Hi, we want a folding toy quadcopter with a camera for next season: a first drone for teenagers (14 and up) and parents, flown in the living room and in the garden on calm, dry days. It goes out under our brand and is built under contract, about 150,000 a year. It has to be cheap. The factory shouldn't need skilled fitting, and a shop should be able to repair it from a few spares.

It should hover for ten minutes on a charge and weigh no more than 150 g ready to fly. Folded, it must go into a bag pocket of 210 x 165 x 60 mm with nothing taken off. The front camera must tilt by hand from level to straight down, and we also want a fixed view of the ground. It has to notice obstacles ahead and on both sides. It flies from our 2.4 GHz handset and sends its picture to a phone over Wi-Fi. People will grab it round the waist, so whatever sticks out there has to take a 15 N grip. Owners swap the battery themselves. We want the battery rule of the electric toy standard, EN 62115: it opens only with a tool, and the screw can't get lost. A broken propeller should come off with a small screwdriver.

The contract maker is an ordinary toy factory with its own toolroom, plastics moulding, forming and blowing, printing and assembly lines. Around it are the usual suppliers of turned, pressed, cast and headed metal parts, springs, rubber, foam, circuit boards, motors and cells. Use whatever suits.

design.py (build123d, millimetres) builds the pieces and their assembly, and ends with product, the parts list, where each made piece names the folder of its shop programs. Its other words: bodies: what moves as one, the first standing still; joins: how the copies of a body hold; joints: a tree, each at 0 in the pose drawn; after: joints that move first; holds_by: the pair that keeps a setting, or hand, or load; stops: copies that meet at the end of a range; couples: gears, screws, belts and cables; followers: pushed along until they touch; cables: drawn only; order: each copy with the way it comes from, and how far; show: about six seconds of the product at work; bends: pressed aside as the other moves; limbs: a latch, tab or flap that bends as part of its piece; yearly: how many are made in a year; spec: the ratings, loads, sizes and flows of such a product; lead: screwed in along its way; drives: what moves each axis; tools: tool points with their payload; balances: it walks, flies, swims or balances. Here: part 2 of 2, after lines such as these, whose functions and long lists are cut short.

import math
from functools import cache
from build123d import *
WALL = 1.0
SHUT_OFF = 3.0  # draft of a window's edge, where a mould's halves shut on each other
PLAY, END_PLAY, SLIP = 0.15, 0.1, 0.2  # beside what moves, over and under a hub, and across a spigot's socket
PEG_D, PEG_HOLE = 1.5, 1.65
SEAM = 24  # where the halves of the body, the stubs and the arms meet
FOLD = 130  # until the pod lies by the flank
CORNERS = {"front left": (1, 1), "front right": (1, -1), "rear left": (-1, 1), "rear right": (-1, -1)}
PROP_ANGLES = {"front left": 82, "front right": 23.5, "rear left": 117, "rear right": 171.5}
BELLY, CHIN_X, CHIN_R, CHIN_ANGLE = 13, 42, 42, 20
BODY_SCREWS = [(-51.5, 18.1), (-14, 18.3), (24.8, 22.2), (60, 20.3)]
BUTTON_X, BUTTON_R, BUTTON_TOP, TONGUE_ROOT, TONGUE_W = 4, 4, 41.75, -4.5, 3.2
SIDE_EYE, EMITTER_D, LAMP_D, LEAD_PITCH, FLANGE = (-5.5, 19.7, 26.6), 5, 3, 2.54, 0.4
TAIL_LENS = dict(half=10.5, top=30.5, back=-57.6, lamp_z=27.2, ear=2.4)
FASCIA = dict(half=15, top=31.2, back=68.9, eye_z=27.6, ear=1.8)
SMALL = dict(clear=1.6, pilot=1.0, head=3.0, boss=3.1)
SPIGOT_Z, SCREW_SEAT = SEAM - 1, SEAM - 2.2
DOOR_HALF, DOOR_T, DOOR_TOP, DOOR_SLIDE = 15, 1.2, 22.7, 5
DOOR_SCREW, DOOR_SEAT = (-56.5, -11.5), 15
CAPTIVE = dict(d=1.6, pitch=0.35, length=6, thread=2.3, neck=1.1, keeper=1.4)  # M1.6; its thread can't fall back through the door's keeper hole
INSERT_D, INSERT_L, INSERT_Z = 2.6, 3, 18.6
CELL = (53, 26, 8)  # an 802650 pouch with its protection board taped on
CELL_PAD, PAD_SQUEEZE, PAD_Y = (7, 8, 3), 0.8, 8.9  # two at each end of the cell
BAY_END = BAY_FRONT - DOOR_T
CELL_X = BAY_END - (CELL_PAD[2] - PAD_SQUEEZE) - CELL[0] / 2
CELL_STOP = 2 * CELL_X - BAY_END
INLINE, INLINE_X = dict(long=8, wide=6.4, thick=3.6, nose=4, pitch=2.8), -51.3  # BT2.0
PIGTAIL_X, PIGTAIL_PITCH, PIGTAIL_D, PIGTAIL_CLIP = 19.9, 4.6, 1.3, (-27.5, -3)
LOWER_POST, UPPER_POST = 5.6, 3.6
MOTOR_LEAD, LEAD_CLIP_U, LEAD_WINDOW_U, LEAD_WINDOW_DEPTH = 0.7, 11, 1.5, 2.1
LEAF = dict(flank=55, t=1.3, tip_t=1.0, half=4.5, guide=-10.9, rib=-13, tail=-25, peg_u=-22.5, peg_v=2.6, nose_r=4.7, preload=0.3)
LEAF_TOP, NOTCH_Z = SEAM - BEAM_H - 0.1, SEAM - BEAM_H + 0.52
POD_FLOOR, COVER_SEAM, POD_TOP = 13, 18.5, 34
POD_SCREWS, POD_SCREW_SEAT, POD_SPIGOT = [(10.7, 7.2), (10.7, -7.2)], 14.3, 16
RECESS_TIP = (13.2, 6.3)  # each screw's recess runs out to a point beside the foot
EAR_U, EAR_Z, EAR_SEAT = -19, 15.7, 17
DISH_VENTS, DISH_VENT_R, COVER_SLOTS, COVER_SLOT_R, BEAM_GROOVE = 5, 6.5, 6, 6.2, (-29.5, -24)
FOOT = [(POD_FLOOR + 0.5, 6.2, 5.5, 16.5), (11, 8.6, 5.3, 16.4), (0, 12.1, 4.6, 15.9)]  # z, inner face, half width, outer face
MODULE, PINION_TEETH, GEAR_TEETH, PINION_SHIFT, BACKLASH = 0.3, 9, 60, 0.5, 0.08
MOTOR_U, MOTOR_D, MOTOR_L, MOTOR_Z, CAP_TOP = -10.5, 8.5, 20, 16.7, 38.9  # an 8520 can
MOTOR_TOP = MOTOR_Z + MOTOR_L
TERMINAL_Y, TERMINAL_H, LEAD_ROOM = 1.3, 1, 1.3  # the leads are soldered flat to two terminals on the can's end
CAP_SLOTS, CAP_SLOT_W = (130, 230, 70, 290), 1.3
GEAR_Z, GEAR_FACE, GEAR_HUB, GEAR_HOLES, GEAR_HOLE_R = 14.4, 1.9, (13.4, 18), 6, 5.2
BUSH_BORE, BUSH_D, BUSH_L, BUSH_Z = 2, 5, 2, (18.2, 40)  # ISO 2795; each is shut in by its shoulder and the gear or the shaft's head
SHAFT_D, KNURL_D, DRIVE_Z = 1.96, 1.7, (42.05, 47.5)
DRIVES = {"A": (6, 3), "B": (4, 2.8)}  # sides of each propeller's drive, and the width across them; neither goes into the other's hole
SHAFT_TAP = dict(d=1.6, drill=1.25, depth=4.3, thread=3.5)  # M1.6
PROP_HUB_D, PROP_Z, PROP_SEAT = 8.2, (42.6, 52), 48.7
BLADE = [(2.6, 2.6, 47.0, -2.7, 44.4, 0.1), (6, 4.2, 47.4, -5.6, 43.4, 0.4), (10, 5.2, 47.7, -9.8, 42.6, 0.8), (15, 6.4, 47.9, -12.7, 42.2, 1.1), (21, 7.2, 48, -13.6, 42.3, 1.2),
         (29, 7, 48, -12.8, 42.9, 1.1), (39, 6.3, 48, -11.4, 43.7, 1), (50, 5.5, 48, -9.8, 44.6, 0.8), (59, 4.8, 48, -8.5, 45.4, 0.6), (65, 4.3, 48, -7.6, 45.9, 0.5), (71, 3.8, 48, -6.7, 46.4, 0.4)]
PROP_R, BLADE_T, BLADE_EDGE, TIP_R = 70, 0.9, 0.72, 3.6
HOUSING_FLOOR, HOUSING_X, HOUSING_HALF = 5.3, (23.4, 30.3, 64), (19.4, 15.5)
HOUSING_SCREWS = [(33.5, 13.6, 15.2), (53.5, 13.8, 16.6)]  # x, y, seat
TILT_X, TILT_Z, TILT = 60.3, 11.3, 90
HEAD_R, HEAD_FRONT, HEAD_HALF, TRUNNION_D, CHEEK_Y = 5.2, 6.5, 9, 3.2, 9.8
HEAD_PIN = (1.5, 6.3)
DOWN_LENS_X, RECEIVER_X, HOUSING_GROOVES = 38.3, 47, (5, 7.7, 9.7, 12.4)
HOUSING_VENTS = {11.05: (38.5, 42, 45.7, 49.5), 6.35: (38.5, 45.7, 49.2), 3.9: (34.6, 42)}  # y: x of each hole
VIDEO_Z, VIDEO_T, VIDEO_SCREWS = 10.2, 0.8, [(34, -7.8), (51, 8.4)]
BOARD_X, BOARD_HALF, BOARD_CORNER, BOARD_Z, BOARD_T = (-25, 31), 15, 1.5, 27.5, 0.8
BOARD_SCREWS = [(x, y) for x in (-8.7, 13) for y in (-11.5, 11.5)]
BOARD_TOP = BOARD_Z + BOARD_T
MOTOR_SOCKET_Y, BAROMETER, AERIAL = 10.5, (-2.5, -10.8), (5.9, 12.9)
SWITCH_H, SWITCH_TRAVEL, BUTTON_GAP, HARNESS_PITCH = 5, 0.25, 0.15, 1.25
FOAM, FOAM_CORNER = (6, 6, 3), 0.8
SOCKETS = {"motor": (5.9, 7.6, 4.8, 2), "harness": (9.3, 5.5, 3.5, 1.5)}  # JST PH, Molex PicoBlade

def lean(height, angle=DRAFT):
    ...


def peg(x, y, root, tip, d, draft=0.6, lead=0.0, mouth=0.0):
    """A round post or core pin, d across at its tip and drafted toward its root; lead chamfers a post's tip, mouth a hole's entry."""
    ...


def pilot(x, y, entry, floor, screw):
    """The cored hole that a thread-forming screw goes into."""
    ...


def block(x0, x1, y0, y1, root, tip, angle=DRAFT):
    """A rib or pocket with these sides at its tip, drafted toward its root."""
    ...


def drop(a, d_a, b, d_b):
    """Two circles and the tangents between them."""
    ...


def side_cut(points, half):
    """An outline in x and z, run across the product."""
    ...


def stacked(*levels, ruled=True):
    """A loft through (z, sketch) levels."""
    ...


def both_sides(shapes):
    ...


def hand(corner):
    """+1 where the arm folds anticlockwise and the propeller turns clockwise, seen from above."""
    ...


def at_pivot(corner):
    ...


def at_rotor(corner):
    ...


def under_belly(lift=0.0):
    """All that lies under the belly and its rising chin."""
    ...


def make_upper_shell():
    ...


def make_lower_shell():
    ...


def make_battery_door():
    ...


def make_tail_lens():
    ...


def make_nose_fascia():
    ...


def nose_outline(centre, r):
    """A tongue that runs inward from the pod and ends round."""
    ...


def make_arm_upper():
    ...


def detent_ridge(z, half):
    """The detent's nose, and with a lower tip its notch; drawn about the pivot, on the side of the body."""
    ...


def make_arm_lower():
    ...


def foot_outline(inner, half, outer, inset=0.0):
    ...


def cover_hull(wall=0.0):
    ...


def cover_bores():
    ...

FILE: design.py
@cache
def make_gear_cover():
    with BuildPart() as foot:
        add(stacked(*((z, foot_outline(*sizes)) for z, *sizes in FOOT)))
        fillet(foot.edges().group_by(Axis.Z)[0], 0.8)
    with BuildPart() as room:
        add(cover_hull(WALL))
        add([peg(u, v, POD_FLOOR, COVER_SEAM + 2, 5.1) for u, v in POD_SCREWS], mode=Mode.SUBTRACT)
        add(both_sides([peg(*RECESS_TIP, POD_FLOOR, POD_SCREW_SEAT + WALL, 3.2)]), mode=Mode.SUBTRACT)
        add(block(MOTOR_U - 6, MOTOR_U - 2.8, -0.6, 0.6, POD_FLOOR, MOTOR_Z - 0.05), mode=Mode.SUBTRACT)  # keeps the motor up
    with BuildPart() as part:
        add(cover_hull())
        add([foot.part, stacked((EAR_Z, nose_outline(EAR_U + 1.6, 4.7)), (COVER_SEAM, nose_outline(EAR_U + 1.6, 5.3)))])
        add(room.part, mode=Mode.SUBTRACT)
        with BuildSketch(Plane.XY.offset(POD_FLOOR - 3)):  # six slots, and eyes for the gear's hub and the motor's shaft
            with PolarLocations(COVER_SLOT_R, COVER_SLOTS):
                add(drop((-1.4, 0), 1.8, (1.1, 0), 2.4))
            Circle(2.1)
            with Locations((MOTOR_U, 0)):
                Circle(1)
        extrude(amount=3 + WALL + 0.1, mode=Mode.SUBTRACT)
        add(cover_bores(), mode=Mode.SUBTRACT)
        add([peg(u, v, SEAM, POD_SPIGOT, SMALL["boss"] + SLIP, 0) for u, v in POD_SCREWS], mode=Mode.SUBTRACT)
        add([peg(u, v, SEAM, POD_SCREW_SEAT - 0.1, SMALL["clear"], 0) for u, v in POD_SCREWS] + [peg(EAR_U, 0, SEAM, EAR_SEAT - 0.1, SMALL["clear"], 0)], mode=Mode.SUBTRACT)
    return part.part


@cache
def make_detent_spring():
    """An acetal leaf in the stub, whose nose clicks into the hub's notches; drawn unbent, into the notch that it presses on."""
    top, tip = LEAF_TOP, -LEAF["nose_r"] + 0.8
    with BuildPart() as part:
        with BuildSketch(Plane.XY.offset(top)) as outline:
            half = LEAF["half"]
            Polygon((LEAF["tail"], -half), (-10, -half), (tip, -2.2), (tip, 2.2), (-10, half), (LEAF["tail"], half), align=None)
            fillet(outline.vertices(), 0.8)
            with Locations([(LEAF["peg_u"], v * LEAF["peg_v"]) for v in (1, -1)]):
                Circle(PEG_HOLE / 2, mode=Mode.SUBTRACT)
        extrude(amount=-LEAF["t"])
        add(side_cut([(LEAF["rib"] + 0.5, top - LEAF["t"]), (tip, top - LEAF["tip_t"]), (tip, top - 2), (LEAF["rib"] + 0.5, top - 2)], half + 1), mode=Mode.SUBTRACT)
        add(detent_ridge(NOTCH_Z + END_PLAY + LEAF["preload"], 0.65))
    return part.part


def teeth(count, shift, thinning, addendum):
    """A spur gear's outline, 20 degrees, with a tooth on +x."""
    pitch, angle = MODULE * count / 2, math.radians(20)
    base, root, tip = pitch * math.cos(angle), pitch + MODULE * (shift - 1.25), pitch + MODULE * (shift + addendum)
    involute = lambda a: math.tan(a) - a
    middle = (MODULE * (math.pi / 2 + 2 * shift * math.tan(angle)) - thinning) / (2 * pitch) + involute(angle)
    radii = [root, (max(base, root) + tip) / 2, tip]
    halves = [middle - involute(math.acos(min(base / r, 1))) for r in radii]
    point = lambda r, a: (r * math.cos(a), r * math.sin(a))
    with BuildSketch() as sketch:
        with BuildLine():
            for k in range(count):
                at, step = 2 * math.pi * k / count, 2 * math.pi / count
                rise, fall = ([point(r, at + s * h) for r, h in zip(radii, halves)] for s in (-1, 1))
                ThreePointArc(rise)
                Line(rise[2], fall[2])
                ThreePointArc(fall[::-1])
                Line(fall[0], point(root, at + step - halves[0]))
        make_face()
    return sketch.sketch


@cache
def make_main_gear():
    low, high = GEAR_HUB
    with BuildPart() as part:
        extrude(Pos(0, 0, GEAR_Z) * teeth(GEAR_TEETH, 0, BACKLASH, 1), amount=GEAR_FACE, dir=(0, 0, 1))
        with BuildSketch(Plane.XY.offset(GEAR_Z + 1)):
            Circle(7.6)
        extrude(amount=GEAR_FACE, mode=Mode.SUBTRACT)
        with BuildSketch(Plane.XY.offset(GEAR_Z)):
            with PolarLocations(GEAR_HOLE_R, GEAR_HOLES, start_angle=30):
                Circle(1.5)
        extrude(amount=1, mode=Mode.SUBTRACT)
        add([peg(0, 0, GEAR_Z + 0.5, low, 3.6), peg(0, 0, GEAR_Z + 0.5, high, 3.8)])
        with BuildSketch(Plane.XZ):
            r = KNURL_D / 2 - 0.045
            Polygon((0, low), (r, low), (r, high - 0.3), (r + 0.1, high), (0, high), align=None)
        revolve(axis=Axis.Z, mode=Mode.SUBTRACT)
    return part.part


@cache
def rotor_shaft(kind):
    """Its hexagon or square drives the propeller, and its knurled end is pressed into the gear up to the shoulder."""
    sides, across = DRIVES[kind]
    (low, step), (neck, top), r = GEAR_HUB, DRIVE_Z, KNURL_D / 2
    with BuildPart() as part:
        with BuildSketch(Plane.XZ):
            Polygon((0, low), (r - 0.2, low), (r, low + 0.3), (r, step), (SHAFT_D / 2, step), (SHAFT_D / 2, neck), (0, neck), align=None)
        revolve(axis=Axis.Z)
        with BuildSketch(Plane.XY.offset(neck)):
            RegularPolygon(across / 2, sides, major_radius=False)
        extrude(amount=top - neck)
        with BuildSketch(Plane.XZ):
            tap, drill, floor, end = SHAFT_TAP["d"] / 2, SHAFT_TAP["drill"] / 2, top - SHAFT_TAP["depth"], top - SHAFT_TAP["thread"]
            Polygon((0, floor - 0.37), (drill, floor), (drill, end), (tap, end), (tap, top), (0, top), align=None)
        revolve(axis=Axis.Z, mode=Mode.SUBTRACT)
    return part.part


@cache
def make_rotor_shaft_a():
    return rotor_shaft("A")


@cache
def make_rotor_shaft_b():
    return rotor_shaft("B")


def blade_line(row, lift=0.0, bulge=0.0):
    """Three points across the blade: leading edge, crown and trailing edge."""
    r, lead, lead_z, trail, trail_z, camber = row
    return [(lead, lead_z + lift), ((lead + trail) / 2, (lead_z + trail_z) / 2 + camber + lift + bulge), (trail, trail_z + lift)]


@cache
def blade():
    with BuildPart() as part:
        for row in BLADE:
            swell = (BLADE_T - BLADE_EDGE) / 2 + max(0, 0.5 - row[0] / 50)
            top, under = blade_line(row, BLADE_EDGE / 2, swell), blade_line(row, -BLADE_EDGE / 2, -swell)
            with BuildSketch(Plane.YZ.offset(row[0])):
                with BuildLine():
                    ThreePointArc(top)
                    Line(top[2], under[2])
                    ThreePointArc(under[::-1])
                    Line(under[0], top[0])
                make_face()
        loft()
        with BuildSketch(Plane.XY.offset(40)) as tip:
            Polygon((0, -20), (54, -20), (PROP_R - 7, -8.2), (PROP_R + 0.3, -6.3), (PROP_R - 0.5, 3.5), (PROP_R - 7, 4.8), (54, 20), (0, 20), align=None)
            fillet(tip.vertices().sort_by(Axis.X)[-2:], TIP_R)
        extrude(amount=12, mode=Mode.INTERSECT)
    return part.part


@cache
def bladed_hub(kind):
    """A propeller that turns anticlockwise seen from above, with the hole for one kind of shaft."""
    sides, across = DRIVES[kind]
    (low, top), r = PROP_Z, PROP_HUB_D / 2
    with BuildPart() as part:
        with BuildSketch(Plane.XZ) as hub:
            Polygon((0, low), (r - 0.1, low), (r, 44.3), (r, 47.2), (r - 0.1, 49), (3, top), (0, top), align=None)
            fillet(hub.vertices().group_by(Axis.Y)[-1].sort_by(Axis.X)[-1], 0.6)
        revolve(axis=Axis.Z)
        add([blade(), blade().rotate(Axis.Z, 180)])
        with BuildSketch(Plane.XY.offset(DRIVE_Z[1])):  # for the shaft's hexagon or square
            RegularPolygon(across / 2 + 0.03, sides, major_radius=False)
        extrude(amount=low - DRIVE_Z[1], taper=-0.6, mode=Mode.SUBTRACT)
        add([peg(0, 0, top + 1, PROP_SEAT, 3.4), peg(0, 0, top, low, 1.8, 0)], mode=Mode.SUBTRACT)
    return part.part


@cache
def make_propeller_a():
    """Turns anticlockwise seen from above."""
    return bladed_hub("A")


@cache
def make_propeller_b():
    with BuildPart() as part:
        add(bladed_hub("B"))
        mirror(about=Plane.XZ, mode=Mode.REPLACE)
    return part.part


# ---------------------------------------------------------------- camera

@cache
def housing_hull(wall=0.0):
    (rim, heel, front), (wide, narrow), floor = HOUSING_X, HOUSING_HALF, HOUSING_FLOOR + wall
    run, flare = (heel - rim) / (BELLY - 0.7 - HOUSING_FLOOR), (wide - narrow) / (BELLY - HOUSING_FLOOR)
    with BuildPart() as part:
        with BuildSketch(Plane.XZ) as side:
            back = rim + wall * math.hypot(1, run)
            Polygon((back + run * (BELLY - 0.7 - floor), floor), (front - wall - 0.3, floor), (front - wall + 0.2, 26), (back - 0.3, 26), (back, BELLY - 0.7), align=None)
            fillet(side.vertices().group_by(Axis.Y)[0].sort_by(Axis.X)[-1], 7 - wall)
        extrude(amount=25, both=True)
        with BuildSketch(Plane.YZ):
            y = wide - wall * math.hypot(1, flare)
            half = [(y - flare * (BELLY - 4), 4), (y, BELLY), (y + 0.4, 27)]
            Polygon(*half, *((-v, z) for v, z in half[::-1]), align=None)
        extrude(amount=70, mode=Mode.INTERSECT)
        with BuildSketch(Plane.XY.offset(4)):
            Polygon((10, -28.6 + wall), (68, -15.2 + wall), (68, 15.2 - wall), (10, 28.6 - wall), align=None)
        extrude(amount=24, taper=-1.5, mode=Mode.INTERSECT)
        add(block(TILT_X - HEAD_R - 0.3 - wall, 70, -CHEEK_Y + 0.2 - wall, CHEEK_Y - 0.2 + wall, 4, 27, 0.6), mode=Mode.SUBTRACT)
    return part.part


@cache
def housing_slots():
    """Cradles for the head's trunnions, and the flat cable's slot."""
    r = (TRUNNION_D + SLIP) / 2
    mouth = r + lean(22 - TILT_Z, SHUT_OFF)
    with BuildPart() as part:
        with BuildSketch(Plane.XZ):
            with BuildLine():
                ThreePointArc((TILT_X - r, TILT_Z), (TILT_X, TILT_Z - r), (TILT_X + r, TILT_Z))
                Polyline((TILT_X + r, TILT_Z), (TILT_X + mouth, 22), (TILT_X - mouth, 22), (TILT_X - r, TILT_Z))
            make_face()
        extrude(amount=CHEEK_Y + 2, both=True)
    return [part.part, block(53, 56, -3.5, 3.5, 22, TILT_Z - 0.6, SHUT_OFF)]


@cache
def make_camera_housing():
    floor = HOUSING_FLOOR
    with BuildPart() as room:
        add(housing_hull(WALL + 0.1))
        add(both_sides([peg(x, y, floor, 20, SMALL["boss"] + 0.1) for x, y, seat in HOUSING_SCREWS]), mode=Mode.SUBTRACT)
        add([peg(x, s * y, floor, VIDEO_Z, SMALL["boss"] if s > 0 else 1.8) for x, y in VIDEO_SCREWS for s in (1, -1)], mode=Mode.SUBTRACT)
    with BuildPart() as part:
        add(housing_hull())
        add(room.part, mode=Mode.SUBTRACT)
        add(under_belly(), mode=Mode.INTERSECT)
        add(housing_slots(), mode=Mode.SUBTRACT)
        with BuildSketch(Plane.XY.offset(floor)):  # grooves, and the ring round the downward lens
            with Locations([(42.5, s * y) for y in HOUSING_GROOVES for s in (1, -1)]):
                Rectangle(20, 0.5)
            with Locations((52.5, 0)):
                Rectangle(0.5, 27)
            with Locations((DOWN_LENS_X, 0)):
                Circle(3.6)
                Circle(2.9, mode=Mode.SUBTRACT)
        extrude(amount=0.2, mode=Mode.SUBTRACT)
        add(both_sides([block(32.2, 35, 12.7, 14.3, floor + 0.4, 0.4, 9)]))  # two skids
        with BuildSketch(Plane.XY.offset(floor)):
            with Locations([(x, s * y) for y, row in HOUSING_VENTS.items() for x in row for s in (1, -1)]):
                Circle(0.65)
            with Locations((DOWN_LENS_X, 0)):
                Circle(1.1)
            with Locations((RECEIVER_X, 0)):
                Circle(3.25)
        extrude(amount=WALL + 0.2, mode=Mode.SUBTRACT)
        add(both_sides([peg(x, y, 20, seat - 6.6, SMALL["pilot"]) for x, y, seat in HOUSING_SCREWS]), mode=Mode.SUBTRACT)
        add([pilot(x, y, VIDEO_Z, floor + 1.1, SMALL) for x, y in VIDEO_SCREWS], mode=Mode.SUBTRACT)
    return part.part


@cache
def head_hull(wall=0.0):
    """Half the tilting head about its trunnions, or the room in it."""
    r, front, half = HEAD_R - wall, HEAD_FRONT - wall, HEAD_HALF - wall
    with BuildPart() as part:
        with BuildSketch(Plane.XZ) as side:
            with BuildLine():
                RadiusArc((-r, 0), (0, r), r)
                Polyline((0, r), (front - 0.2, r), (front, 0), (front, -1), (-r, -1), (-r, 0))
            make_face()
            fillet(side.vertices().group_by(Axis.Y)[-1].sort_by(Axis.X)[-1], 2 - wall)
        extrude(amount=HEAD_HALF + 1, both=True)
        with BuildSketch(Plane.XY.offset(-wall)):
            Polygon((-7, -half), (front - 2, -half), (front + 1, 2 - half), (front + 1, half - 2), (front - 2, half), (-7, half), align=None)
        extrude(amount=8, taper=1.5, mode=Mode.INTERSECT)
    return part.part


def head_notches():
    """For the lens and for the flat cable."""
    with BuildPart() as part:
        with BuildSketch(Plane.YZ.offset(4)):
            Circle(3.05)
        extrude(amount=3)
    return [part.part, block(-7, -3, -2.8, 2.8, -1, 0.4)]


@cache
def make_camera_head_half():
    """Two alike close round the camera, each one's pin cemented into the other's hole."""
    with BuildPart() as room:
        add(head_hull(WALL))
        add(both_sides([peg(*HEAD_PIN, 6, -2, 3.4), block(-5, -1.1, 3, 4, 6, 0.8), block(-1, 2, 4.15, 5.4, 6, 0.8), block(2.1, 3.1, 3.3, 5.4, 6, 0.8)]), mode=Mode.SUBTRACT)
    with BuildPart() as part:
        add(head_hull())
        with BuildSketch(Plane.XZ):
            Circle(TRUNNION_D / 2)
        extrude(amount=CHEEK_Y + 2, both=True)
        split(bisect_by=Plane.XY)
        add(room.part, mode=Mode.SUBTRACT)
        add([*head_notches(), peg(HEAD_PIN[0], -HEAD_PIN[1], -1, 2.4, PEG_HOLE, 0)], mode=Mode.SUBTRACT)
        add(peg(*HEAD_PIN, 0.5, -1.8, PEG_D, 0, lead=0.3))
    return part.part



@cache
def make_flight_board():
    x0, x1 = BOARD_X
    with BuildPart() as part:
        with BuildSketch():
            with Locations(((x0 + x1) / 2, 0)):
                RectangleRounded(x1 - x0, 2 * BOARD_HALF, BOARD_CORNER)
            with Locations(BOARD_SCREWS):
                Circle(SMALL["clear"] / 2, mode=Mode.SUBTRACT)
        extrude(amount=BOARD_T)
    return part.part


def foam_pad(length, width, thickness):
    with BuildPart() as part:
        with BuildSketch():
            RectangleRounded(length, width, FOAM_CORNER)
        extrude(amount=thickness)
    return part.part


@cache
def make_barometer_foam():
    """Stuck to the upper shell by its top; its bare open cells lie on the sensor's port, and the sensor squeezes it by a third."""
    return foam_pad(*FOAM)


@cache
def make_cell_pad():
    return foam_pad(*CELL_PAD)


@cache
def make_motor_can():
    with BuildPart() as part:
        with BuildSketch(Plane.XZ):
            r, top = MOTOR_D / 2, MOTOR_TOP
            Polygon((0.55, MOTOR_Z), (r - 0.3, MOTOR_Z), (r, MOTOR_Z + 0.3), (r, top - 0.2), (r - 0.2, top), (0, top), (0, MOTOR_Z + 12), (0.55, MOTOR_Z + 12), align=None)
        revolve(axis=Axis.Z)
        add([peg(0, s * TERMINAL_Y, top, top + TERMINAL_H, 1.2, 0) for s in (1, -1)])
    return part.part


@cache
def make_motor_rotor():
    """The 1 mm shaft with the brass pinion that the motor is sold with."""
    with BuildPart() as part:
        extrude(Pos(0, 0, GEAR_Z - 0.1) * Rot(0, 0, 180) * teeth(PINION_TEETH, PINION_SHIFT, 0, 0.8), amount=GEAR_FACE + 0.4, dir=(0, 0, 1))
        add(peg(0, 0, POD_FLOOR + 0.4, MOTOR_Z + 11.9, 1, 0))
    return part.part


@cache
def make_bush():
    with BuildPart() as part:
        Cylinder(BUSH_D / 2, BUSH_L, align=(Align.CENTER, Align.CENTER, Align.MIN))
        chamfer(part.edges().filter_by(GeomType.CIRCLE), 0.2)
        Hole(BUSH_BORE / 2)
    return part.part


@cache
def make_screw(d, length, head_d, head_h, point):
    """A pan head with a cross recess; the shank points to -z."""
    with BuildPart() as part:
        with BuildSketch(Plane.XZ) as side:
            Polygon((0, -length), (d / 2 - 0.4 * point, -length), (d / 2, point - length), (d / 2, 0), (head_d / 2, 0), (head_d / 2, head_h), (0, head_h), align=None)
            fillet(side.vertices().group_by(Axis.Y)[-1].sort_by(Axis.X)[-1], head_h / 2)
        revolve(axis=Axis.Z)
        with BuildSketch(Plane.XY.offset(head_h)):
            Rectangle(0.55 * head_d, 0.13 * head_d)
            Rectangle(0.13 * head_d, 0.55 * head_d)
        extrude(amount=-0.6 * head_h, mode=Mode.SUBTRACT)
    return part.part


@cache
def make_door_screw():
    """Necked between head and thread, so that it stays in the door."""
    with BuildPart() as part:
        add(make_screw(CAPTIVE["d"], CAPTIVE["length"], 3.2, 1.3, 0.3))
        with BuildSketch():
            Circle(CAPTIVE["d"])
            Circle(CAPTIVE["neck"] / 2, mode=Mode.SUBTRACT)
        extrude(amount=CAPTIVE["thread"] - CAPTIVE["length"], mode=Mode.SUBTRACT)
    return part.part


@cache
def make_door_insert():
    with BuildPart() as part:
        Cylinder(INSERT_D / 2, INSERT_L, align=(Align.CENTER, Align.CENTER, Align.MAX))
        Hole(CAPTIVE["d"] / 2)
    return part.part


@cache
def make_lamp(d, height):
    """A leaded lamp or emitter with its flange on z = 0, and its two leads cut short."""
    with BuildPart() as part:
        Cylinder(d / 2 + FLANGE, 1, align=(Align.CENTER, Align.CENTER, Align.MIN))
        Cylinder(d / 2, height, align=(Align.CENTER, Align.CENTER, Align.MIN))
        fillet(part.edges().sort_by(Axis.Z)[-1], d / 2 - 0.1)
        with GridLocations(LEAD_PITCH, 0, 2, 1):
            Box(0.5, 0.5, 2.8, align=(Align.CENTER, Align.CENTER, Align.MAX))
    return part.part


@cache
def make_receiver():
    """The dome that hears the three emitters' echoes."""
    floor = HOUSING_FLOOR + WALL + 0.1
    with BuildPart() as part:
        add(peg(0, 0, floor, 1.8, 6.4, 0))
        fillet(part.edges().sort_by(Axis.Z)[0], 3.1)
        add([peg(0, 0, floor, floor + 1, 7.4, 0), peg(0, 0, floor, VIDEO_Z, 6, 0)])
    return part.part


@cache
def make_video_board():
    with BuildPart() as part:
        add([block(31.5, 53.2, -10.5, 10.5, VIDEO_Z, VIDEO_Z + VIDEO_T, 0), block(33, 42, -5, 7, VIDEO_Z + VIDEO_T, VIDEO_Z + 2.3, 0), block(50, 53, -4, 4, VIDEO_Z + VIDEO_T, VIDEO_Z + 1.8, 0)])
        add([block(DOWN_LENS_X - 3.5, DOWN_LENS_X + 3.5, -3.5, 3.5, VIDEO_Z, VIDEO_Z - 1.8, 0), peg(DOWN_LENS_X, 0, VIDEO_Z, HOUSING_FLOOR + WALL + 0.3, 5, 0)])
        add([peg(x, y, VIDEO_Z - 1, VIDEO_Z + 2, SMALL["clear"], 0) for x, y in VIDEO_SCREWS], mode=Mode.SUBTRACT)
    return part.part


@cache
def make_camera_module():
    with BuildPart() as part:
        add(block(-1, 2, -4, 4, -4, 4, 0))
        with BuildSketch(Plane.YZ.offset(2)):
            Circle(3)
        extrude(amount=HEAD_FRONT - 2.2)
        with BuildSketch(Plane.YZ.offset(HEAD_FRONT - 0.2)):
            Circle(1.8)
        extrude(amount=-0.7, taper=50, mode=Mode.SUBTRACT)
    return part.part


@cache
def make_friction_ring():
    with BuildPart() as part:
        Torus(TRUNNION_D / 2 + 0.5, 0.5)
    return part.part


@cache
def make_cell():
    with BuildPart() as part:
        Box(*CELL)
        fillet(part.edges().filter_by(Axis.X), 1.5)
    return part.part


@cache
def make_socket(kind):
    width, depth, height, _ = SOCKETS[kind]
    with BuildPart() as part:
        add(block(-depth, 0, -width / 2, width / 2, 0, height, 0))
        add([block(-0.65 * depth, 0, 0.55 - width / 2, width / 2 - 0.55, 0.5, height - 0.6, 0), block(-0.5 * depth, 0, -0.8, 0.8, 1, height, 0)], mode=Mode.SUBTRACT)
    return part.part


@cache
def make_plug(kind):
    width, depth, height, proud = SOCKETS[kind]
    with BuildPart() as part:
        add([block(-0.65 * depth, proud, 0.53 - width / 2, width / 2 - 0.53, 0.5, height - 0.6, 0), block(-0.45 * depth, 0, -0.7, 0.7, 1, height - 0.1, 0)])
        add(block(proud - 0.8, proud, -width / 2, width / 2, 0.5, height - 0.6, 0))
    return part.part


def inline_section(inset=0.0):
    """Two bevelled corners key the poles."""
    with BuildSketch() as sketch:
        Rectangle(INLINE["wide"] - 2 * inset, INLINE["thick"] - 2 * inset)
        chamfer(sketch.vertices().group_by(Axis.X)[-1], 1 - 0.6 * inset)
    return sketch.sketch


@cache
def make_battery_socket():
    with BuildPart() as part:
        extrude(inline_section(), amount=INLINE["long"], dir=(0, 0, -1))
        extrude(inline_section(0.5), amount=INLINE["nose"], dir=(0, 0, -1), mode=Mode.SUBTRACT)
    return part.part


@cache
def make_battery_plug():
    with BuildPart() as part:
        extrude(inline_section(), amount=INLINE["long"], dir=(0, 0, 1))
        extrude(inline_section(0.48), amount=INLINE["nose"], dir=(0, 0, -1))
    return part.part


@cache
def make_switch():
    with BuildPart() as part:
        Box(6, 6, 3.5, align=(Align.CENTER, Align.CENTER, Align.MIN))
        add(peg(0, 0, 4, 2.5 - SWITCH_TRAVEL, 3.6, 0), mode=Mode.SUBTRACT)
    return part.part


@cache
def make_switch_plunger():
    with BuildPart() as part:
        add(peg(0, 0, 2.5, SWITCH_H, 3.5, 0))
        chamfer(part.edges().sort_by(Axis.Z)[-1], 0.2)
    return part.part


# ---------------------------------------------------------------- places

UP = Rot(180, 0, 0)  # a screw that is driven from below
A_CORNERS, B_CORNERS = ([c for c in CORNERS if hand(c) == way] for way in (-1, 1))
AT_HEAD = Pos(TILT_X, 0, TILT_Z)
MOTOR_SOCKETS = [Location((BOARD_X[sx > 0], sy * MOTOR_SOCKET_Y, BOARD_TOP), (0, 0, 0 if sx > 0 else 180)) for sx, sy in CORNERS.values()]
HARNESS_SOCKETS = [Location((BOARD_X[1], 0, BOARD_TOP)), Location((BOARD_X[0], 0, BOARD_TOP), (0, 0, 180))]
INLINE_Z = BELLY + DOOR_T + INLINE["wide"] / 2
AT_INLINE = Plane((INLINE_X, 0, INLINE_Z), x_dir=(0, 0, 1), z_dir=(0, 1, 0)).location
EMITTERS = [Pos(FASCIA["back"] - 1, 0, FASCIA["eye_z"]) * Rot(0, 90, 0) * Rot(0, 0, 90), *(Pos(SIDE_EYE[0], s * SIDE_EYE[1], SIDE_EYE[2]) * Rot(-90 * s, 0, 0) for s in (1, -1))]
TAIL_LAMP = Pos(TAIL_LENS["back"] + 1, 0, TAIL_LENS["lamp_z"]) * Rot(0, -90, 0) * Rot(0, 0, 90)
CELL_Z = BELLY + DOOR_T + CELL[2] / 2 + 0.1
CELL_PADS = [Pos(x, s * PAD_Y, CELL_Z + 0.3) * Rot(0, a, 0) for x, a in ((BAY_END, -90), (CELL_STOP, 90)) for s in (1, -1)]


def at_motor(corner):
    return at_rotor(corner) * Pos(MOTOR_U, 0, 0)


def at_propeller(corner):
    return Location(at_rotor(corner).position, (0, 0, PROP_ANGLES[corner]))


if __name__ == "__main__":
    big_screw, long_screw, short_screw = make_screw(1.7, 6, 3.2, 1.4, 1.4), make_screw(1.4, 6, 2.7, 1.15, 1.1), make_screw(1.4, 4, 2.7, 1.15, 1.1)
    assembly = Compound(children=[
        Location() * make_lower_shell(),  # Lower shell-1
        Location() * make_upper_shell(),  # Upper shell-1
        Location() * make_battery_door(),  # Battery door-1
        Location() * make_tail_lens(),  # Tail lens-1
        Location() * make_nose_fascia(),  # Nose fascia-1
        Location() * make_camera_housing(),  # Camera housing-1
        *[AT_HEAD * Rot(a, 0, 0) * make_camera_head_half() for a in (0, 180)],  # Camera head half
        AT_HEAD * make_camera_module(),  # Camera module-1
        *[AT_HEAD * Pos(0, s * (HEAD_HALF + CHEEK_Y) / 2, 0) * Rot(90, 0, 0) * make_friction_ring() for s in (1, -1)],  # Friction ring
        Location() * make_video_board(),  # Video board-1
        Pos(RECEIVER_X, 0, 0) * make_receiver(),  # Infrared receiver-1
        *[place * make_lamp(EMITTER_D, 5.5) for place in EMITTERS],  # Infrared emitter
        TAIL_LAMP * make_lamp(LAMP_D, 4.6),  # Tail lamp-1
        Pos(0, 0, BOARD_Z) * make_flight_board(),  # Flight board-1
        Pos(*BAROMETER, BOARD_TOP) * make_barometer_foam(),  # Barometer foam-1
        Pos(BUTTON_X, 0, BOARD_TOP) * make_switch(),  # Power switch-1
        Pos(BUTTON_X, 0, BOARD_TOP) * make_switch_plunger(),  # Switch plunger-1
        *[place * make_socket("motor") for place in MOTOR_SOCKETS],  # Motor socket
        *[place * make_plug("motor") for place in MOTOR_SOCKETS],  # Motor plug
        *[place * make_socket("harness") for place in HARNESS_SOCKETS],  # Harness socket
        *[place * make_plug("harness") for place in HARNESS_SOCKETS],  # Harness plug
        AT_INLINE * make_battery_socket(),  # Battery socket-1
        AT_INLINE * make_battery_plug(),  # Battery plug-1
        Pos(CELL_X, 0, CELL_Z) * make_cell(),  # Cell-1
        *[place * make_cell_pad() for place in CELL_PADS],  # Cell pad
        *[at_pivot(c) * make_detent_spring() for c in CORNERS],  # Detent spring
        *[at_rotor(c) * make_arm_upper() for c in CORNERS],  # Arm upper
        *[at_rotor(c) * make_arm_lower() for c in CORNERS],  # Arm lower
        *[at_rotor(c) * make_gear_cover() for c in CORNERS],  # Gear cover
        *[at_rotor(c) * Pos(0, 0, z) * make_bush() for c in CORNERS for z in BUSH_Z],  # Bush
        *[at_motor(c) * make_motor_can() for c in CORNERS],  # Motor
        *[at_motor(c) * make_motor_rotor() for c in CORNERS],  # Motor pinion
        *[at_rotor(c) * make_main_gear() for c in CORNERS],  # Main gear
        *[at_propeller(c) * make_rotor_shaft_a() for c in A_CORNERS],  # Rotor shaft A
        *[at_propeller(c) * make_rotor_shaft_b() for c in B_CORNERS],  # Rotor shaft B
        *[at_propeller(c) * make_propeller_a() for c in A_CORNERS],  # Propeller A
        *[at_propeller(c) * make_propeller_b() for c in B_CORNERS],  # Propeller B
        *[at_propeller(c) * Pos(0, 0, PROP_SEAT) * make_screw(1.6, 4, 3.2, 1.3, 0.3) for c in CORNERS],  # Propeller screw
        *[at_rotor(c) * Pos(*at) * UP * long_screw for c in CORNERS for at in (*((u, v, POD_SCREW_SEAT) for u, v in POD_SCREWS), (EAR_U, 0, EAR_SEAT))],  # Pod screw
        *[at_pivot(c) * Pos(0, 0, SCREW_SEAT) * UP * big_screw for c in CORNERS],  # Pivot screw
        *[Pos(x, s * y, SCREW_SEAT) * UP * big_screw for x, y in BODY_SCREWS for s in (1, -1)],  # Body screw
        Pos(*DOOR_SCREW, INSERT_Z) * UP * make_door_insert(),  # Door insert-1
        Pos(*DOOR_SCREW, DOOR_SEAT) * UP * make_door_screw(),  # Door screw-1
        *[Pos(x, s * y, seat) * long_screw for x, y, seat in HOUSING_SCREWS for s in (1, -1)],  # Housing screw
        *[Pos(x, y, BOARD_TOP) * short_screw for x, y in BOARD_SCREWS],  # Board screw
        *[Pos(x, y, VIDEO_Z + VIDEO_T) * short_screw for x, y in VIDEO_SCREWS],  # Video board screw
    ])


# ---------------------------------------------------------------- the product

NUMBER = {corner: k + 1 for k, corner in enumerate(CORNERS)}
RATIO = GEAR_TEETH / PINION_TEETH
BLACK = "#26282a plastic"
# The motor leads' slack, in the nose and in the tail: x, y, z and the way that they run
MOTOR_LOOPS = {1: [(51, 17, 24.5, 0.3, -1, 0), (50.5, 8.5, 26.5, -0.5, -1, 0.5), (43, 7, 30.5, -1, 0.4, 0.1)],
               -1: [(-47.5, 17, 27.5, 0, -1, 0.3), (-46, 8, 31, 0.5, -1, 0.3), (-38.5, 6.5, 31.5, 1, 0.5, -0.1)]}


def turn(corner, angle):
    """The least turn that lays a propeller at this angle to x."""
    return (angle - PROP_ANGLES[corner] + 90) % 180 - 90


def copies(name, count, first=1):
    return [f"{name}-{k}" for k in range(first, first + count)]


def propeller(corner):
    return f"Propeller A-{A_CORNERS.index(corner) + 1}" if corner in A_CORNERS else f"Propeller B-{B_CORNERS.index(corner) + 1}"


def shaft(corner):
    return propeller(corner).replace("Propeller", "Rotor shaft")


def spot(place, *point):
    return [round(v, 2) for v in (place * Pos(*point)).position]


def way(place, *direction):
    return [round(v, 3) for v in (Location((0, 0, 0), place.orientation) * Pos(Vector(direction).normalized())).position]


def run(body, place, *points):
    """Points of a cable, each (x, y, z, and the way that it runs there)."""
    return [[body, spot(place, *p[:3]), way(place, *p[3:])] for p in points]


def wire(d, colour, *runs):
    return {"d": d, "finish": f"{colour} plastic", "through": [point for part in runs for point in part]}

def motor_lead(corner, s):
    """From its terminal down a slot of the tower, through the beam's clip, round the pivot post on the outside of the fold, and through the stub to its plug.
    Folding winds 7.6 more onto the post, on a radius of 3.35, out of a loop that lies in the body."""
    h, (sx, sy) = hand(corner), CORNERS[corner]
    du, dv = math.cos(math.radians(CAP_SLOTS[0])), s * h * math.sin(math.radians(CAP_SLOTS[0]))
    colour = {(1, 1): "red", (1, -1): "blue", (-1, 1): "white", (-1, -1): "black"}[h, s]
    z, r = SEAM - LEAD_WINDOW_DEPTH / 2 + 0.38 * s, LOWER_POST / 2 + MOTOR_LEAD / 2 + 0.2
    loop = MOTOR_LOOPS[sx]
    return wire(MOTOR_LEAD, colour,
                run(f"{corner} arm", at_motor(corner), (-0.5, s * h * TERMINAL_Y, MOTOR_TOP + 0.75, -1, 0.35 * s * h, 0.2), (2.85 * du, 2.85 * dv, MOTOR_TOP + 0.92, du, dv, 0),
                    (5.05 * du, 5.05 * dv, MOTOR_TOP - 1.3, 0, 0, -1), (5.05 * du, 5.05 * dv, 27.3, 0, 0, -1), (-7.5, 3.3 * s * h, z, -1, -0.15 * s * h, 0)),
                run(f"{corner} arm", at_pivot(corner), (LEAD_CLIP_U, 0, z, -1, 0, 0), (0.36 * r, -h * 0.93 * r, z, -1, -0.38 * h, 0)),
                run("body", at_pivot(corner), (-0.2 * r, -h * 1.05 * r, z, -1, -0.12 * h, 0), (-8, -h * 4.9, z, -1, -0.05 * h, 0), (-17, -h * 4.6, z + 1, -1, 0.05 * h, 0.2)),
                run("body", Location(), *((x, sy * y, height + 0.38 * s, dx, sy * dy, dz) for x, y, height, dx, dy, dz in loop)),
                run("body", MOTOR_SOCKETS[NUMBER[corner] - 1], (SOCKETS["motor"][3], -s, 2.4, -1, 0, 0)))


def cell_lead(s, colour):
    """22 AWG, 28 long: through the gap behind the cell, and round to its plug."""
    z, end, r = INLINE_Z + s * INLINE["pitch"] / 2, INLINE["long"], 4.4
    return wire(PIGTAIL_D, colour, run("body", Location(), (CELL_X - CELL[0] / 2, 0, z, -1, 0, 0), (INLINE_X + 3 * r, 0, z, -1, 0, 0), (INLINE_X + 2 * r, r, z, 0, 1, 0),
                                       (INLINE_X + 2 * r, end, z, 0, 1, 0), (INLINE_X + r, end + r, z, -1, 0, 0), (INLINE_X, end, z, 0, -1, 0)))


def pigtail(s, colour):
    """22 AWG, from the socket up through the bay's roof, through the clip and under the board; its loop lets the socket hang 25 below the belly."""
    end, r, (clip, y), side, low = INLINE["long"], 4.4, PIGTAIL_CLIP, s * PIGTAIL_D / 2, SEAM + PIGTAIL_D / 2 + 0.1
    z, pole = INLINE_Z + s * INLINE["pitch"] / 2, s * PIGTAIL_PITCH / 2
    return wire(PIGTAIL_D, colour, run("body", Location(), (INLINE_X, -end, z, 0, -1, 0), (INLINE_X + r, -end - r, z, 1, 0, 0), (INLINE_X + 2 * r, -end, INLINE_Z + 1.6 + 1.2 * side, 0, 1, 0.5),
                                       (-45.8, -3.9 + side, 23.4 + side, -0.7, 0.12, 0.85), (-47.4, -4.2 + side, 28.9, 0.2, 0, 1), (-42.6, -4.4 + side, 32.4, 1, 0, -0.1), (-36.5, -3.8 + side, 28, 1, 0.1, -1),
                                       (clip, y + side, low, 1, 0, 0), (-12, pole, low, 1, 0, 0), (PIGTAIL_X - 4.6, pole, low, 1, 0, 0), (PIGTAIL_X, pole, BOARD_Z, 0.45, 0, 1)))


def harness_end(socket, pin):
    y = HARNESS_PITCH * (pin - 3.5)
    return run("body", HARNESS_SOCKETS[socket], (SOCKETS["harness"][3], y, 1.7, 1, 0, 0), (3, y, 1.7, 1, 0, 0))


def sensor_leads():
    x, y, z = SIDE_EYE
    here, leads = Location(), []
    for k, colour in enumerate(("red", "black")):
        lead = LEAD_PITCH * (0.5 - k)
        leads.append(wire(0.6, colour, harness_end(0, 5 + k), run("body", here, (48, 2 + HARNESS_PITCH * k, 29, 1, 0, 0), (FASCIA["back"] - 3.8, -lead, FASCIA["eye_z"], 1, 0, 0))))
        leads.append(wire(0.6, colour, harness_end(1, 3 + k), run("body", here, (-42, lead, 28.5, -1, 0, 0), (TAIL_LENS["back"] + 3.8, lead, TAIL_LENS["lamp_z"], -1, 0, 0))))
        for s in (1, -1):
            leads.append(wire(0.6, colour, harness_end(1, 1 + k if s > 0 else 6 - k),
                              run("body", here, (-30.7, s * (3.3 - 1.2 * k), 32.7, 0, 0.1 * s, 1), (-27.8, s * (4 - 1.2 * k), 35.4, 1, 0.1 * s, 0), (-16, s * (9 - k), 34.5, 1, 0.7 * s, 0),
                                  (-9.5, s * (15.2 - 0.7 * k), 33.4, 1, 0.3 * s, -0.3), (x - lead, s * 16.1, 29.5, 0, 0.2 * s, -1), (x - lead, s * (y - 2.7), z + 0.2, 0, 0.4 * s, -1))))
    for pin, colour in enumerate(("red", "black", "yellow", "white"), 1):
        y = HARNESS_PITCH * (pin - 3.5)
        leads.append(wire(0.6, colour, harness_end(0, pin), run("body", here, (44, y, 22, 0.2, 0, -1), (45, y, 14, 0, 0, -1), (45, y, VIDEO_Z + VIDEO_T, 0, 0, -1))))
    return leads


def arm_steps(corner):
    n = NUMBER[corner]
    below = lambda *names, travel=30: {"put": list(names), "from": [0, 0, -1], "travel": travel}
    return {"group": corner, "steps": [
        {"put": [f"Arm upper-{n}"]}, below(f"Bush-{2 * n - 1}"), {"put": [f"Bush-{2 * n}"], "from": [0, 0, 1], "travel": 10}, below(f"Motor-{n}", f"Motor pinion-{n}"), below(f"Arm lower-{n}"),
        {"put": [shaft(corner)], "from": [0, 0, 1], "travel": 35}, below(f"Main gear-{n}"), below(f"Gear cover-{n}"), below(*copies("Pod screw", 3, 3 * n - 2))]}


def step(names, x, y, z, travel=30):
    return {"put": names if isinstance(names, list) else [names], "from": [x, y, z], "travel": travel}


def moulded(folder, material="ABS", finish=BLACK, **more):
    return {"folder": folder, "material": material, "finish": finish, **more}


def bought(name, finish, material, grams):
    return {"bought": name, "finish": finish, "material": material, "grams": grams}


MOTOR = "coreless brushed motor 8520, 3.7 V 5.5 W, with 9-tooth brass pinion and leads"
SWITCH = "tactile switch 6 x 6 x 5, 2.5 N, 12 V 50 mA"
PRESS = round(math.degrees((BUTTON_GAP + SWITCH_TRAVEL) / (BUTTON_X + 0.9 - TONGUE_ROOT)), 1)  # of the button's tongue, until the switch bottoms
STOWED = 135  # the propellers lie side by side at this angle when the arms are folded
SQUARE = {f"{c} rotor": turn(c, STOWED) for c in CORNERS}

product = {
    "name": "Folding toy camera quadcopter",
    "yearly": 150000,
    "balances": True,
    "pieces": {
        "Lower shell": moulded("lower_shell"),
        "Upper shell": moulded("upper_shell"),
        "Battery door": moulded("battery_door"),
        "Tail lens": moulded("tail_lens", "PC", "#d9dbdc plastic"),
        "Nose fascia": moulded("nose_fascia", "PC", "#141416 plastic"),
        "Camera housing": moulded("camera_housing"),
        "Camera head half": moulded("camera_head_half"),
        "Arm upper": moulded("arm_upper"),
        "Arm lower": moulded("arm_lower"),
        "Gear cover": moulded("gear_cover"),
        "Propeller A": moulded("propeller_a", "PP"),
        "Propeller B": moulded("propeller_b", "PP"),
        "Main gear": moulded("main_gear", "acetal (POM)", "white plastic"),
        "Detent spring": moulded("detent_spring", "acetal (POM)", "black plastic", flexible=True),
        **{f"Rotor shaft {kind}": {"folder": f"rotor_shaft_{kind.lower()}", "material": "cold-heading steel C10C", "finish": "nickel",
                                   "threads": [{"male": False, "d": SHAFT_TAP["d"], "pitch": 0.35, "from": [0, 0, DRIVE_Z[1]], "to": [0, 0, DRIVE_Z[1] - SHAFT_TAP["thread"]]}]} for kind in DRIVES},
        "Flight board": {"folder": "flight_board", "material": "FR4", "finish": "green plastic"},
        "Barometer foam": {"folder": "barometer_foam", "material": "foam", "finish": "black foam"},
        "Cell pad": {"folder": "cell_pad", "material": "foam", "finish": "black foam"},
        "Motor": bought(MOTOR, "nickel", "steel", 5.3),
        "Motor pinion": bought(MOTOR, "brass", "brass", 0.2),  # the shaft in it is steel
        "Bush": bought("oil-filled sintered bronze bush 2 x 5 x 2", "bronze", "sintered bronze", 0.22),
        "Cell": bought("lithium polymer pouch cell 802650, 3.7 V 800 mAh 25C, with 10 A protection board and thermistor, 53 long over all", "aluminium", "lithium polymer", 19),
        "Camera module": bought("720p camera module 8 x 8 with lens and flat cable, 2.8 V 0.15 W", "black plastic", "plastic", 0.5),
        "Video board": bought("Wi-Fi video board with downward camera, 3.7 V 1 W", "green plastic", "FR4", 2),
        "Infrared receiver": bought("infrared receiver 38 kHz in a 6.4 dome, 2.7 to 5.5 V", "#101014 plastic", "epoxy", 0.3),
        "Infrared emitter": bought("infrared LED 940 nm, 5 mm short dome, 1.3 V 20 mA 0.03 W", "#101014 plastic", "epoxy", 0.2),
        "Tail lamp": bought("red LED 3 mm, 2 V 10 mA 0.02 W", "clear", "epoxy", 0.1),
        "Power switch": bought(SWITCH, "black plastic", "plastic", 0.2),
        "Switch plunger": bought(SWITCH, "black plastic", "plastic", 0.03),
        "Motor socket": bought("JST PH header S2B-PH-K, 2 A", "white plastic", "PA66", 0.15),
        "Motor plug": bought("JST PH plug PHR-2 with contacts, 2 A", "white plastic", "PA66", 0.1),
        "Harness socket": bought("Molex PicoBlade header 53048-0610, 1 A", "white plastic", "PA66", 0.15),
        "Harness plug": bought("Molex PicoBlade plug 51021-0600 with contacts, 1 A", "white plastic", "PA66", 0.1),
        "Battery socket": bought("BT2.0 in-line battery socket on a pigtail, 9 A, 15 A peak", "white plastic", "PA66", 0.3),
        "Battery plug": bought("BT2.0 in-line battery plug, 9 A, 15 A peak", "white plastic", "PA66", 0.3),
        "Friction ring": {"bought": "ORING 3.2x1"},
        "Propeller screw": {**bought("pan head screw M1.6 x 4 to ISO 7045, with thread-locking patch", "blackened steel", "steel", 0.11),
                            "threads": [{"male": True, "d": SHAFT_TAP["d"], "pitch": 0.35, "from": [0, 0, 0], "to": [0, 0, -4]}]},
        "Door screw": {**bought("captive pan head screw M1.6 x 6, necked", "blackened steel", "steel", 0.12),
                       "threads": [{"male": True, "d": CAPTIVE["d"], "pitch": CAPTIVE["pitch"], "from": [0, 0, CAPTIVE["thread"] - CAPTIVE["length"]], "to": [0, 0, -CAPTIVE["length"]]}]},
        "Door insert": {"bought": "INSERT M1.6x3"},
        **{name: {"bought": "TAPPING 1.7x6", "finish": "blackened steel"} for name in ("Body screw", "Pivot screw")},
        **{name: {"bought": "TAPPING 1.4x6", "finish": "blackened steel"} for name in ("Pod screw", "Housing screw")},
        **{name: {"bought": "TAPPING 1.4x4"} for name in ("Board screw", "Video board screw")},
    },
    "bodies": {
        "body": ["Lower shell-1"],
        "camera head": [*copies("Camera head half", 2), "Camera module-1", *copies("Friction ring", 2)],
        "plunger": ["Switch plunger-1"],
        **{f"{c} arm": [f"Arm upper-{n}", f"Arm lower-{n}", f"Gear cover-{n}", f"Motor-{n}", *copies("Bush", 2, 2 * n - 1), *copies("Pod screw", 3, 3 * n - 2)] for c, n in NUMBER.items()},
        **{f"{c} propeller": [shaft(c), f"Main gear-{n}", propeller(c), f"Propeller screw-{n}"] for c, n in NUMBER.items()},
        **{f"{c} pinion": [f"Motor pinion-{n}"] for c, n in NUMBER.items()},
    },
    "joins": [
        *([a, b, "press"] for c, n in NUMBER.items() for a, b in ((f"Bush-{2 * n - 1}", f"Arm upper-{n}"), (f"Bush-{2 * n}", f"Arm upper-{n}"), (f"Motor-{n}", f"Arm upper-{n}"),
                                                                (f"Motor-{n}", f"Arm lower-{n}"), (f"Arm upper-{n}", f"Arm lower-{n}"), (f"Main gear-{n}", shaft(c)))),
        ["Door insert-1", "Lower shell-1", "press"],  # set with heat
        ["Battery door-1", "Lower shell-1", "snap"],
        ["Camera head half-1", "Camera head half-2", "glue"],
        ["Tail lamp-1", "Tail lens-1", "glue"],
        *([name, "Lower shell-1", "glue"] for name in copies("Infrared emitter", 2, 2)),  # a dab of hot melt keeps each in its cradle while the shells are closed
        *([name, "Flight board-1", "solder"] for name in (*copies("Motor socket", 4), *copies("Harness socket", 2), "Power switch-1")),
        *([f"{kind} plug-{n}", f"{kind} socket-{n}", "press"] for kind, count in (("Motor", 4), ("Harness", 2), ("Battery", 1)) for n in range(1, count + 1)),  # held by their contacts, without latches, and unplugged by hand
        ["Infrared receiver-1", "Video board-1", "solder"],
        ["Barometer foam-1", "Upper shell-1", "glue"],  # self-adhesive on this side only
        *([name, "Lower shell-1", "glue"] for name in copies("Cell pad", 4)),  # self-adhesive
        *([name, "Battery door-1", "rests"] for name in ("Battery socket-1", "Battery plug-1")),  # on their leads
    ],
    "joints": [
        *({"name": f"{c} fold", "type": "hinge", "on": "body", "moves": f"{c} arm", "at": spot(at_pivot(c), 0, 0, SEAM), "axis": [0, 0, hand(c)], "range": [0, FOLD],
           "after": {f"{o} rotor": turn(o, hand(c) * (-10 if o == c else 60)) for o in CORNERS},
           "holds_by": [f"Detent spring-{n}", f"Arm lower-{n}"]} for c, n in NUMBER.items()),
        *({"name": f"{c} rotor", "type": "hinge", "on": f"{c} arm", "moves": f"{c} propeller", "at": spot(at_rotor(c), 0, 0, 30), "axis": [0, 0, 1]} for c in CORNERS),
        *({"name": f"{c} motor", "type": "hinge", "on": f"{c} arm", "moves": f"{c} pinion", "at": spot(at_motor(c), 0, 0, 22), "axis": [0, 0, 1]} for c in CORNERS),
        {"name": "camera tilt", "type": "hinge", "on": "body", "moves": "camera head", "at": [TILT_X, 0, TILT_Z], "axis": [0, 1, 0], "range": [0, TILT], "holds_by": ["Friction ring-1", "Camera housing-1"]},
        {"name": "switch", "type": "slide", "on": "body", "moves": "plunger", "at": [BUTTON_X, 0, BOARD_TOP + SWITCH_H], "axis": [0, 0, -1], "range": [0, SWITCH_TRAVEL]},
    ],
    "limbs": [{"name": "button", "of": "Upper shell-1", "box": [[TONGUE_ROOT, -BUTTON_R - 0.2, BOARD_TOP], [BUTTON_X + BUTTON_R + 0.2, BUTTON_R + 0.2, BUTTON_TOP + 1]],
               "at": [TONGUE_ROOT, 0, BUTTON_TOP - 0.7], "axis": [0, 1, 0], "range": [0, PRESS]}],
    "followers": [{"joint": "switch", "between": ["Switch plunger-1", "button"], "toward": -1}],
    "stops": [*({"joint": f"{c} fold", "at": at, "between": [f"Arm upper-{n}", "Upper shell-1"]} for c, n in NUMBER.items() for at in (0, FOLD)),
              {"joint": "camera tilt", "at": 0, "between": ["Camera head half-1", "Lower shell-1"]}],
    "bends": [[f"Detent spring-{n}", f"Arm lower-{n}"] for n in NUMBER.values()],
    "couples": [{"follows": f"{c} motor", "drive": f"{c} rotor", "ratio": -RATIO, "between": [f"Motor pinion-{n}", f"Main gear-{n}"]} for c, n in NUMBER.items()],
    # 0.95 mN m at 1.5 A through 6.67 : 1 at nine tenths gives 5.7 mN m, 5,600 rpm and 0.5 N of lift; hover takes 3.6 mN m; the peak is the controller's limit of 1.8 A
    "drives": [{"joint": f"{c} rotor", "by": [f"Motor-{n}", f"Motor pinion-{n}"], "rated": 0.005, "peak": 0.007, "speed": 33600} for c, n in NUMBER.items()],
    "tools": [{"on": "Camera module-1", "at": [TILT_X + HEAD_FRONT, 0, TILT_Z], "payload_kg": 0}],
    # Rails: VBAT, 3.7 V from the cell through its 10 A protection board, the 9 A BT2.0 plug and the 22 AWG pigtail J1: 3.4 A in hover, 6.4 A at full power, 7.6 A with all motors at their limit.
    #   +3V0, 60 mA, from regulator U2: controller U1, gyro U3, barometer U4, radio U5. VCAM, 3.7 V 0.3 A, switched by Q5.
    #   VAMP, 3 V 1 mA, switched from +3V0 by Q11, and dead while the aircraft is off: current amplifiers U6 to U9.
    # Motors, 1.5 A each: MOSFETs Q1 to Q4 with flyback diodes, PH plugs J2 to J5 (2 A; VBAT and the red or white lead on pin 1 of each), a pair of leads through each fold. No brakes or encoders.
    #   The motors with red and blue leads, clockwise seen on the shaft's end, drive the B propellers (front left, rear right); those with white and black leads, anticlockwise, the A propellers.
    #   A blocked 0.82 ohm winding would draw 4.5 A, so each MOSFET's source has a 20 milliohm shunt with an amplifier (U6 to U9, 0.72 V at 1.8 A), which U1 reads in mid pulse:
    #   it ramps each start, narrows the pulses to hold 1.8 A, and drops all four gates after 0.2 s at that limit.
    # Front harness J6: video board (VCAM, ground, serial line), infrared receiver's signal, nose emitter. The front camera hangs on the video board's flat cable.
    # Rear harness J7: left emitter, tail lamp, right emitter, switched like the nose emitter by Q7 to Q10, each through its resistor.
    # Stop: the power button SW1 goes to U1, which drops all four gates; pull-downs keep them off. The cell's plug breaks the supply.
    "cables": [
        *(motor_lead(c, s) for c in CORNERS for s in (1, -1)),
        *sensor_leads(),
        *(lead(s, colour) for lead in (cell_lead, pigtail) for s, colour in ((1, "red"), (-1, "black"))),
        wire(0.3, "#b8742a", run("camera head", AT_HEAD, (-1, 0, 0, -1, 0, 0), (-HEAD_R + 0.4, 0, 0, -1, 0, 0)),
             run("body", Location(), (53.9, 0, 13.4, -0.1, 0, 1), (53.8, 0, 18, 0, 0, 1), (52.4, 0, 19.6, -1, 0, 0), (51, 0, 18, 0, 0, -1), (51, 0, VIDEO_Z + 1.8, 0, 0, -1))),  # flat, 5 wide, with a loop for the tilt
        wire(0.6, "grey", run("body", Location(), (*AERIAL, BOARD_TOP, 0, 0, 1), (AERIAL[0] + 5, AERIAL[1], 35, 1, 0, 0.2), (AERIAL[0] + 26, AERIAL[1], 36, 1, 0, 0))),  # the radio's aerial, whose end is free
        wire(0.6, "grey", run("body", Location(), (47.5, -5.5, VIDEO_Z + VIDEO_T, 0, 0, 1), (47.5, -5.5, 19, 0, 0, 1), (53, -8, 27, 1, -0.4, 0.4), (62, -11, 28, 1, -0.3, 0))),  # the video board's aerial, whose end is free
    ],
    "order": [
        *(arm_steps(c) for c in CORNERS),
        {"group": "head", "steps": [{"put": ["Camera head half-2"]}, step("Camera module-1", 0, 0, 1), step("Camera head half-1", 0, 0, 1), step("Friction ring-1", 0, 1, 0), step("Friction ring-2", 0, -1, 0)]},
        {"group": "video", "steps": [{"put": ["Video board-1"]}, step("Infrared receiver-1", 0, 0, -1)]},
        {"group": "camera", "steps": [{"put": ["Camera housing-1"]}, step("@video", 0, 0, 1), step(copies("Video board screw", 2), 0, 0, 1), step("@head", 0, 0, 1)]},
        {"group": "board", "steps": [{"put": ["Flight board-1"]}, step([*copies("Motor socket", 4), *copies("Harness socket", 2)], 0, 0, 1), step(["Power switch-1", "Switch plunger-1"], 0, 0, 1)]},
        {"group": "tail", "steps": [{"put": ["Tail lens-1"]}, step("Tail lamp-1", 1, 0, 0)]},
        {"group": "nose", "steps": [{"put": ["Nose fascia-1"]}, step("Infrared emitter-1", -1, 0, 0)]},
        {"group": "top", "steps": [{"put": ["Upper shell-1"]}, step("Barometer foam-1", 0, 0, -1)]},
        {"group": "plug", "steps": [{"put": ["Battery socket-1"]}, step("Battery plug-1", 0, 1, 0, 10)]},
        {"put": ["Lower shell-1"]},
        step("Door insert-1", 0, 0, -1),
        *({"put": copies("Cell pad", 2, first), "path": [[off, 0, 0], [0, 0, -30]]} for first, off in ((1, -2), (3, 2))),
        step("@camera", 0, 0, -1),
        step(copies("Housing screw", 4), 0, 0, 1),
        step("@board", 0, 0, 1),
        step(copies("Board screw", 4), 0, 0, 1),
        step(copies("Detent spring", 4), 0, 0, 1),
        *(step(f"@{c}", 0, 0, 1, 40) for c in CORNERS),
        step(["Motor plug-1", "Motor plug-2", "Harness plug-1"], 1, 0, 0, 12),
        step(["Motor plug-3", "Motor plug-4", "Harness plug-2"], -1, 0, 0, 12),
        step("@tail", 0, 0, 1),
        step("@nose", 0, 0, 1),
        step(copies("Infrared emitter", 2, 2), 0, 0, 1),
        step("@top", 0, 0, 1, 40),
        step([*copies("Body screw", 8), *copies("Pivot screw", 4)], 0, 0, -1),
        step([propeller(c) for c in CORNERS], 0, 0, 1),
        step(copies("Propeller screw", 4), 0, 0, 1),
        step("Cell-1", 0, 0, -1),
        step("@plug", 0, 0, -1),
        {"put": ["Battery door-1"], "path": [[-DOOR_SLIDE, 0, 0], [0, 0, -30]]},
        {**step("Door screw-1", 0, 0, -1, 8), "lead": CAPTIVE["pitch"], "at": [*DOOR_SCREW, DOOR_SEAT]},  # it cuts its way through the keeper hole once
    ],
    "show": [
        {"move": SQUARE, "seconds": 0.4},
        {"move": {**{f"{c} fold": FOLD for c in CORNERS}, **{f"{c} rotor": SQUARE[f"{c} rotor"] - hand(c) * FOLD for c in CORNERS}}, "seconds": 1.2},
        {"move": {**{f"{c} fold": 0 for c in CORNERS}, **SQUARE}, "seconds": 1.2},
        {"move": {"button": PRESS, "camera tilt": 60}, "seconds": 0.5},
        {"light": True, "move": {"button": 0}, "seconds": 0.2},
        {"move": {**{f"{c} rotor": -hand(c) * 1800 for c in CORNERS}, "camera tilt": 0}, "seconds": 3, "steady": True},
    ],
    "spec": {"grams": 118, "volts": 3.7, "watts": 13, "run_hours": 0.19,
             "loads": [{"on": "Infrared emitter-2", "newtons": 15, "way": [0, -1, 0]}]},  # a hand's grip on a side dome
}
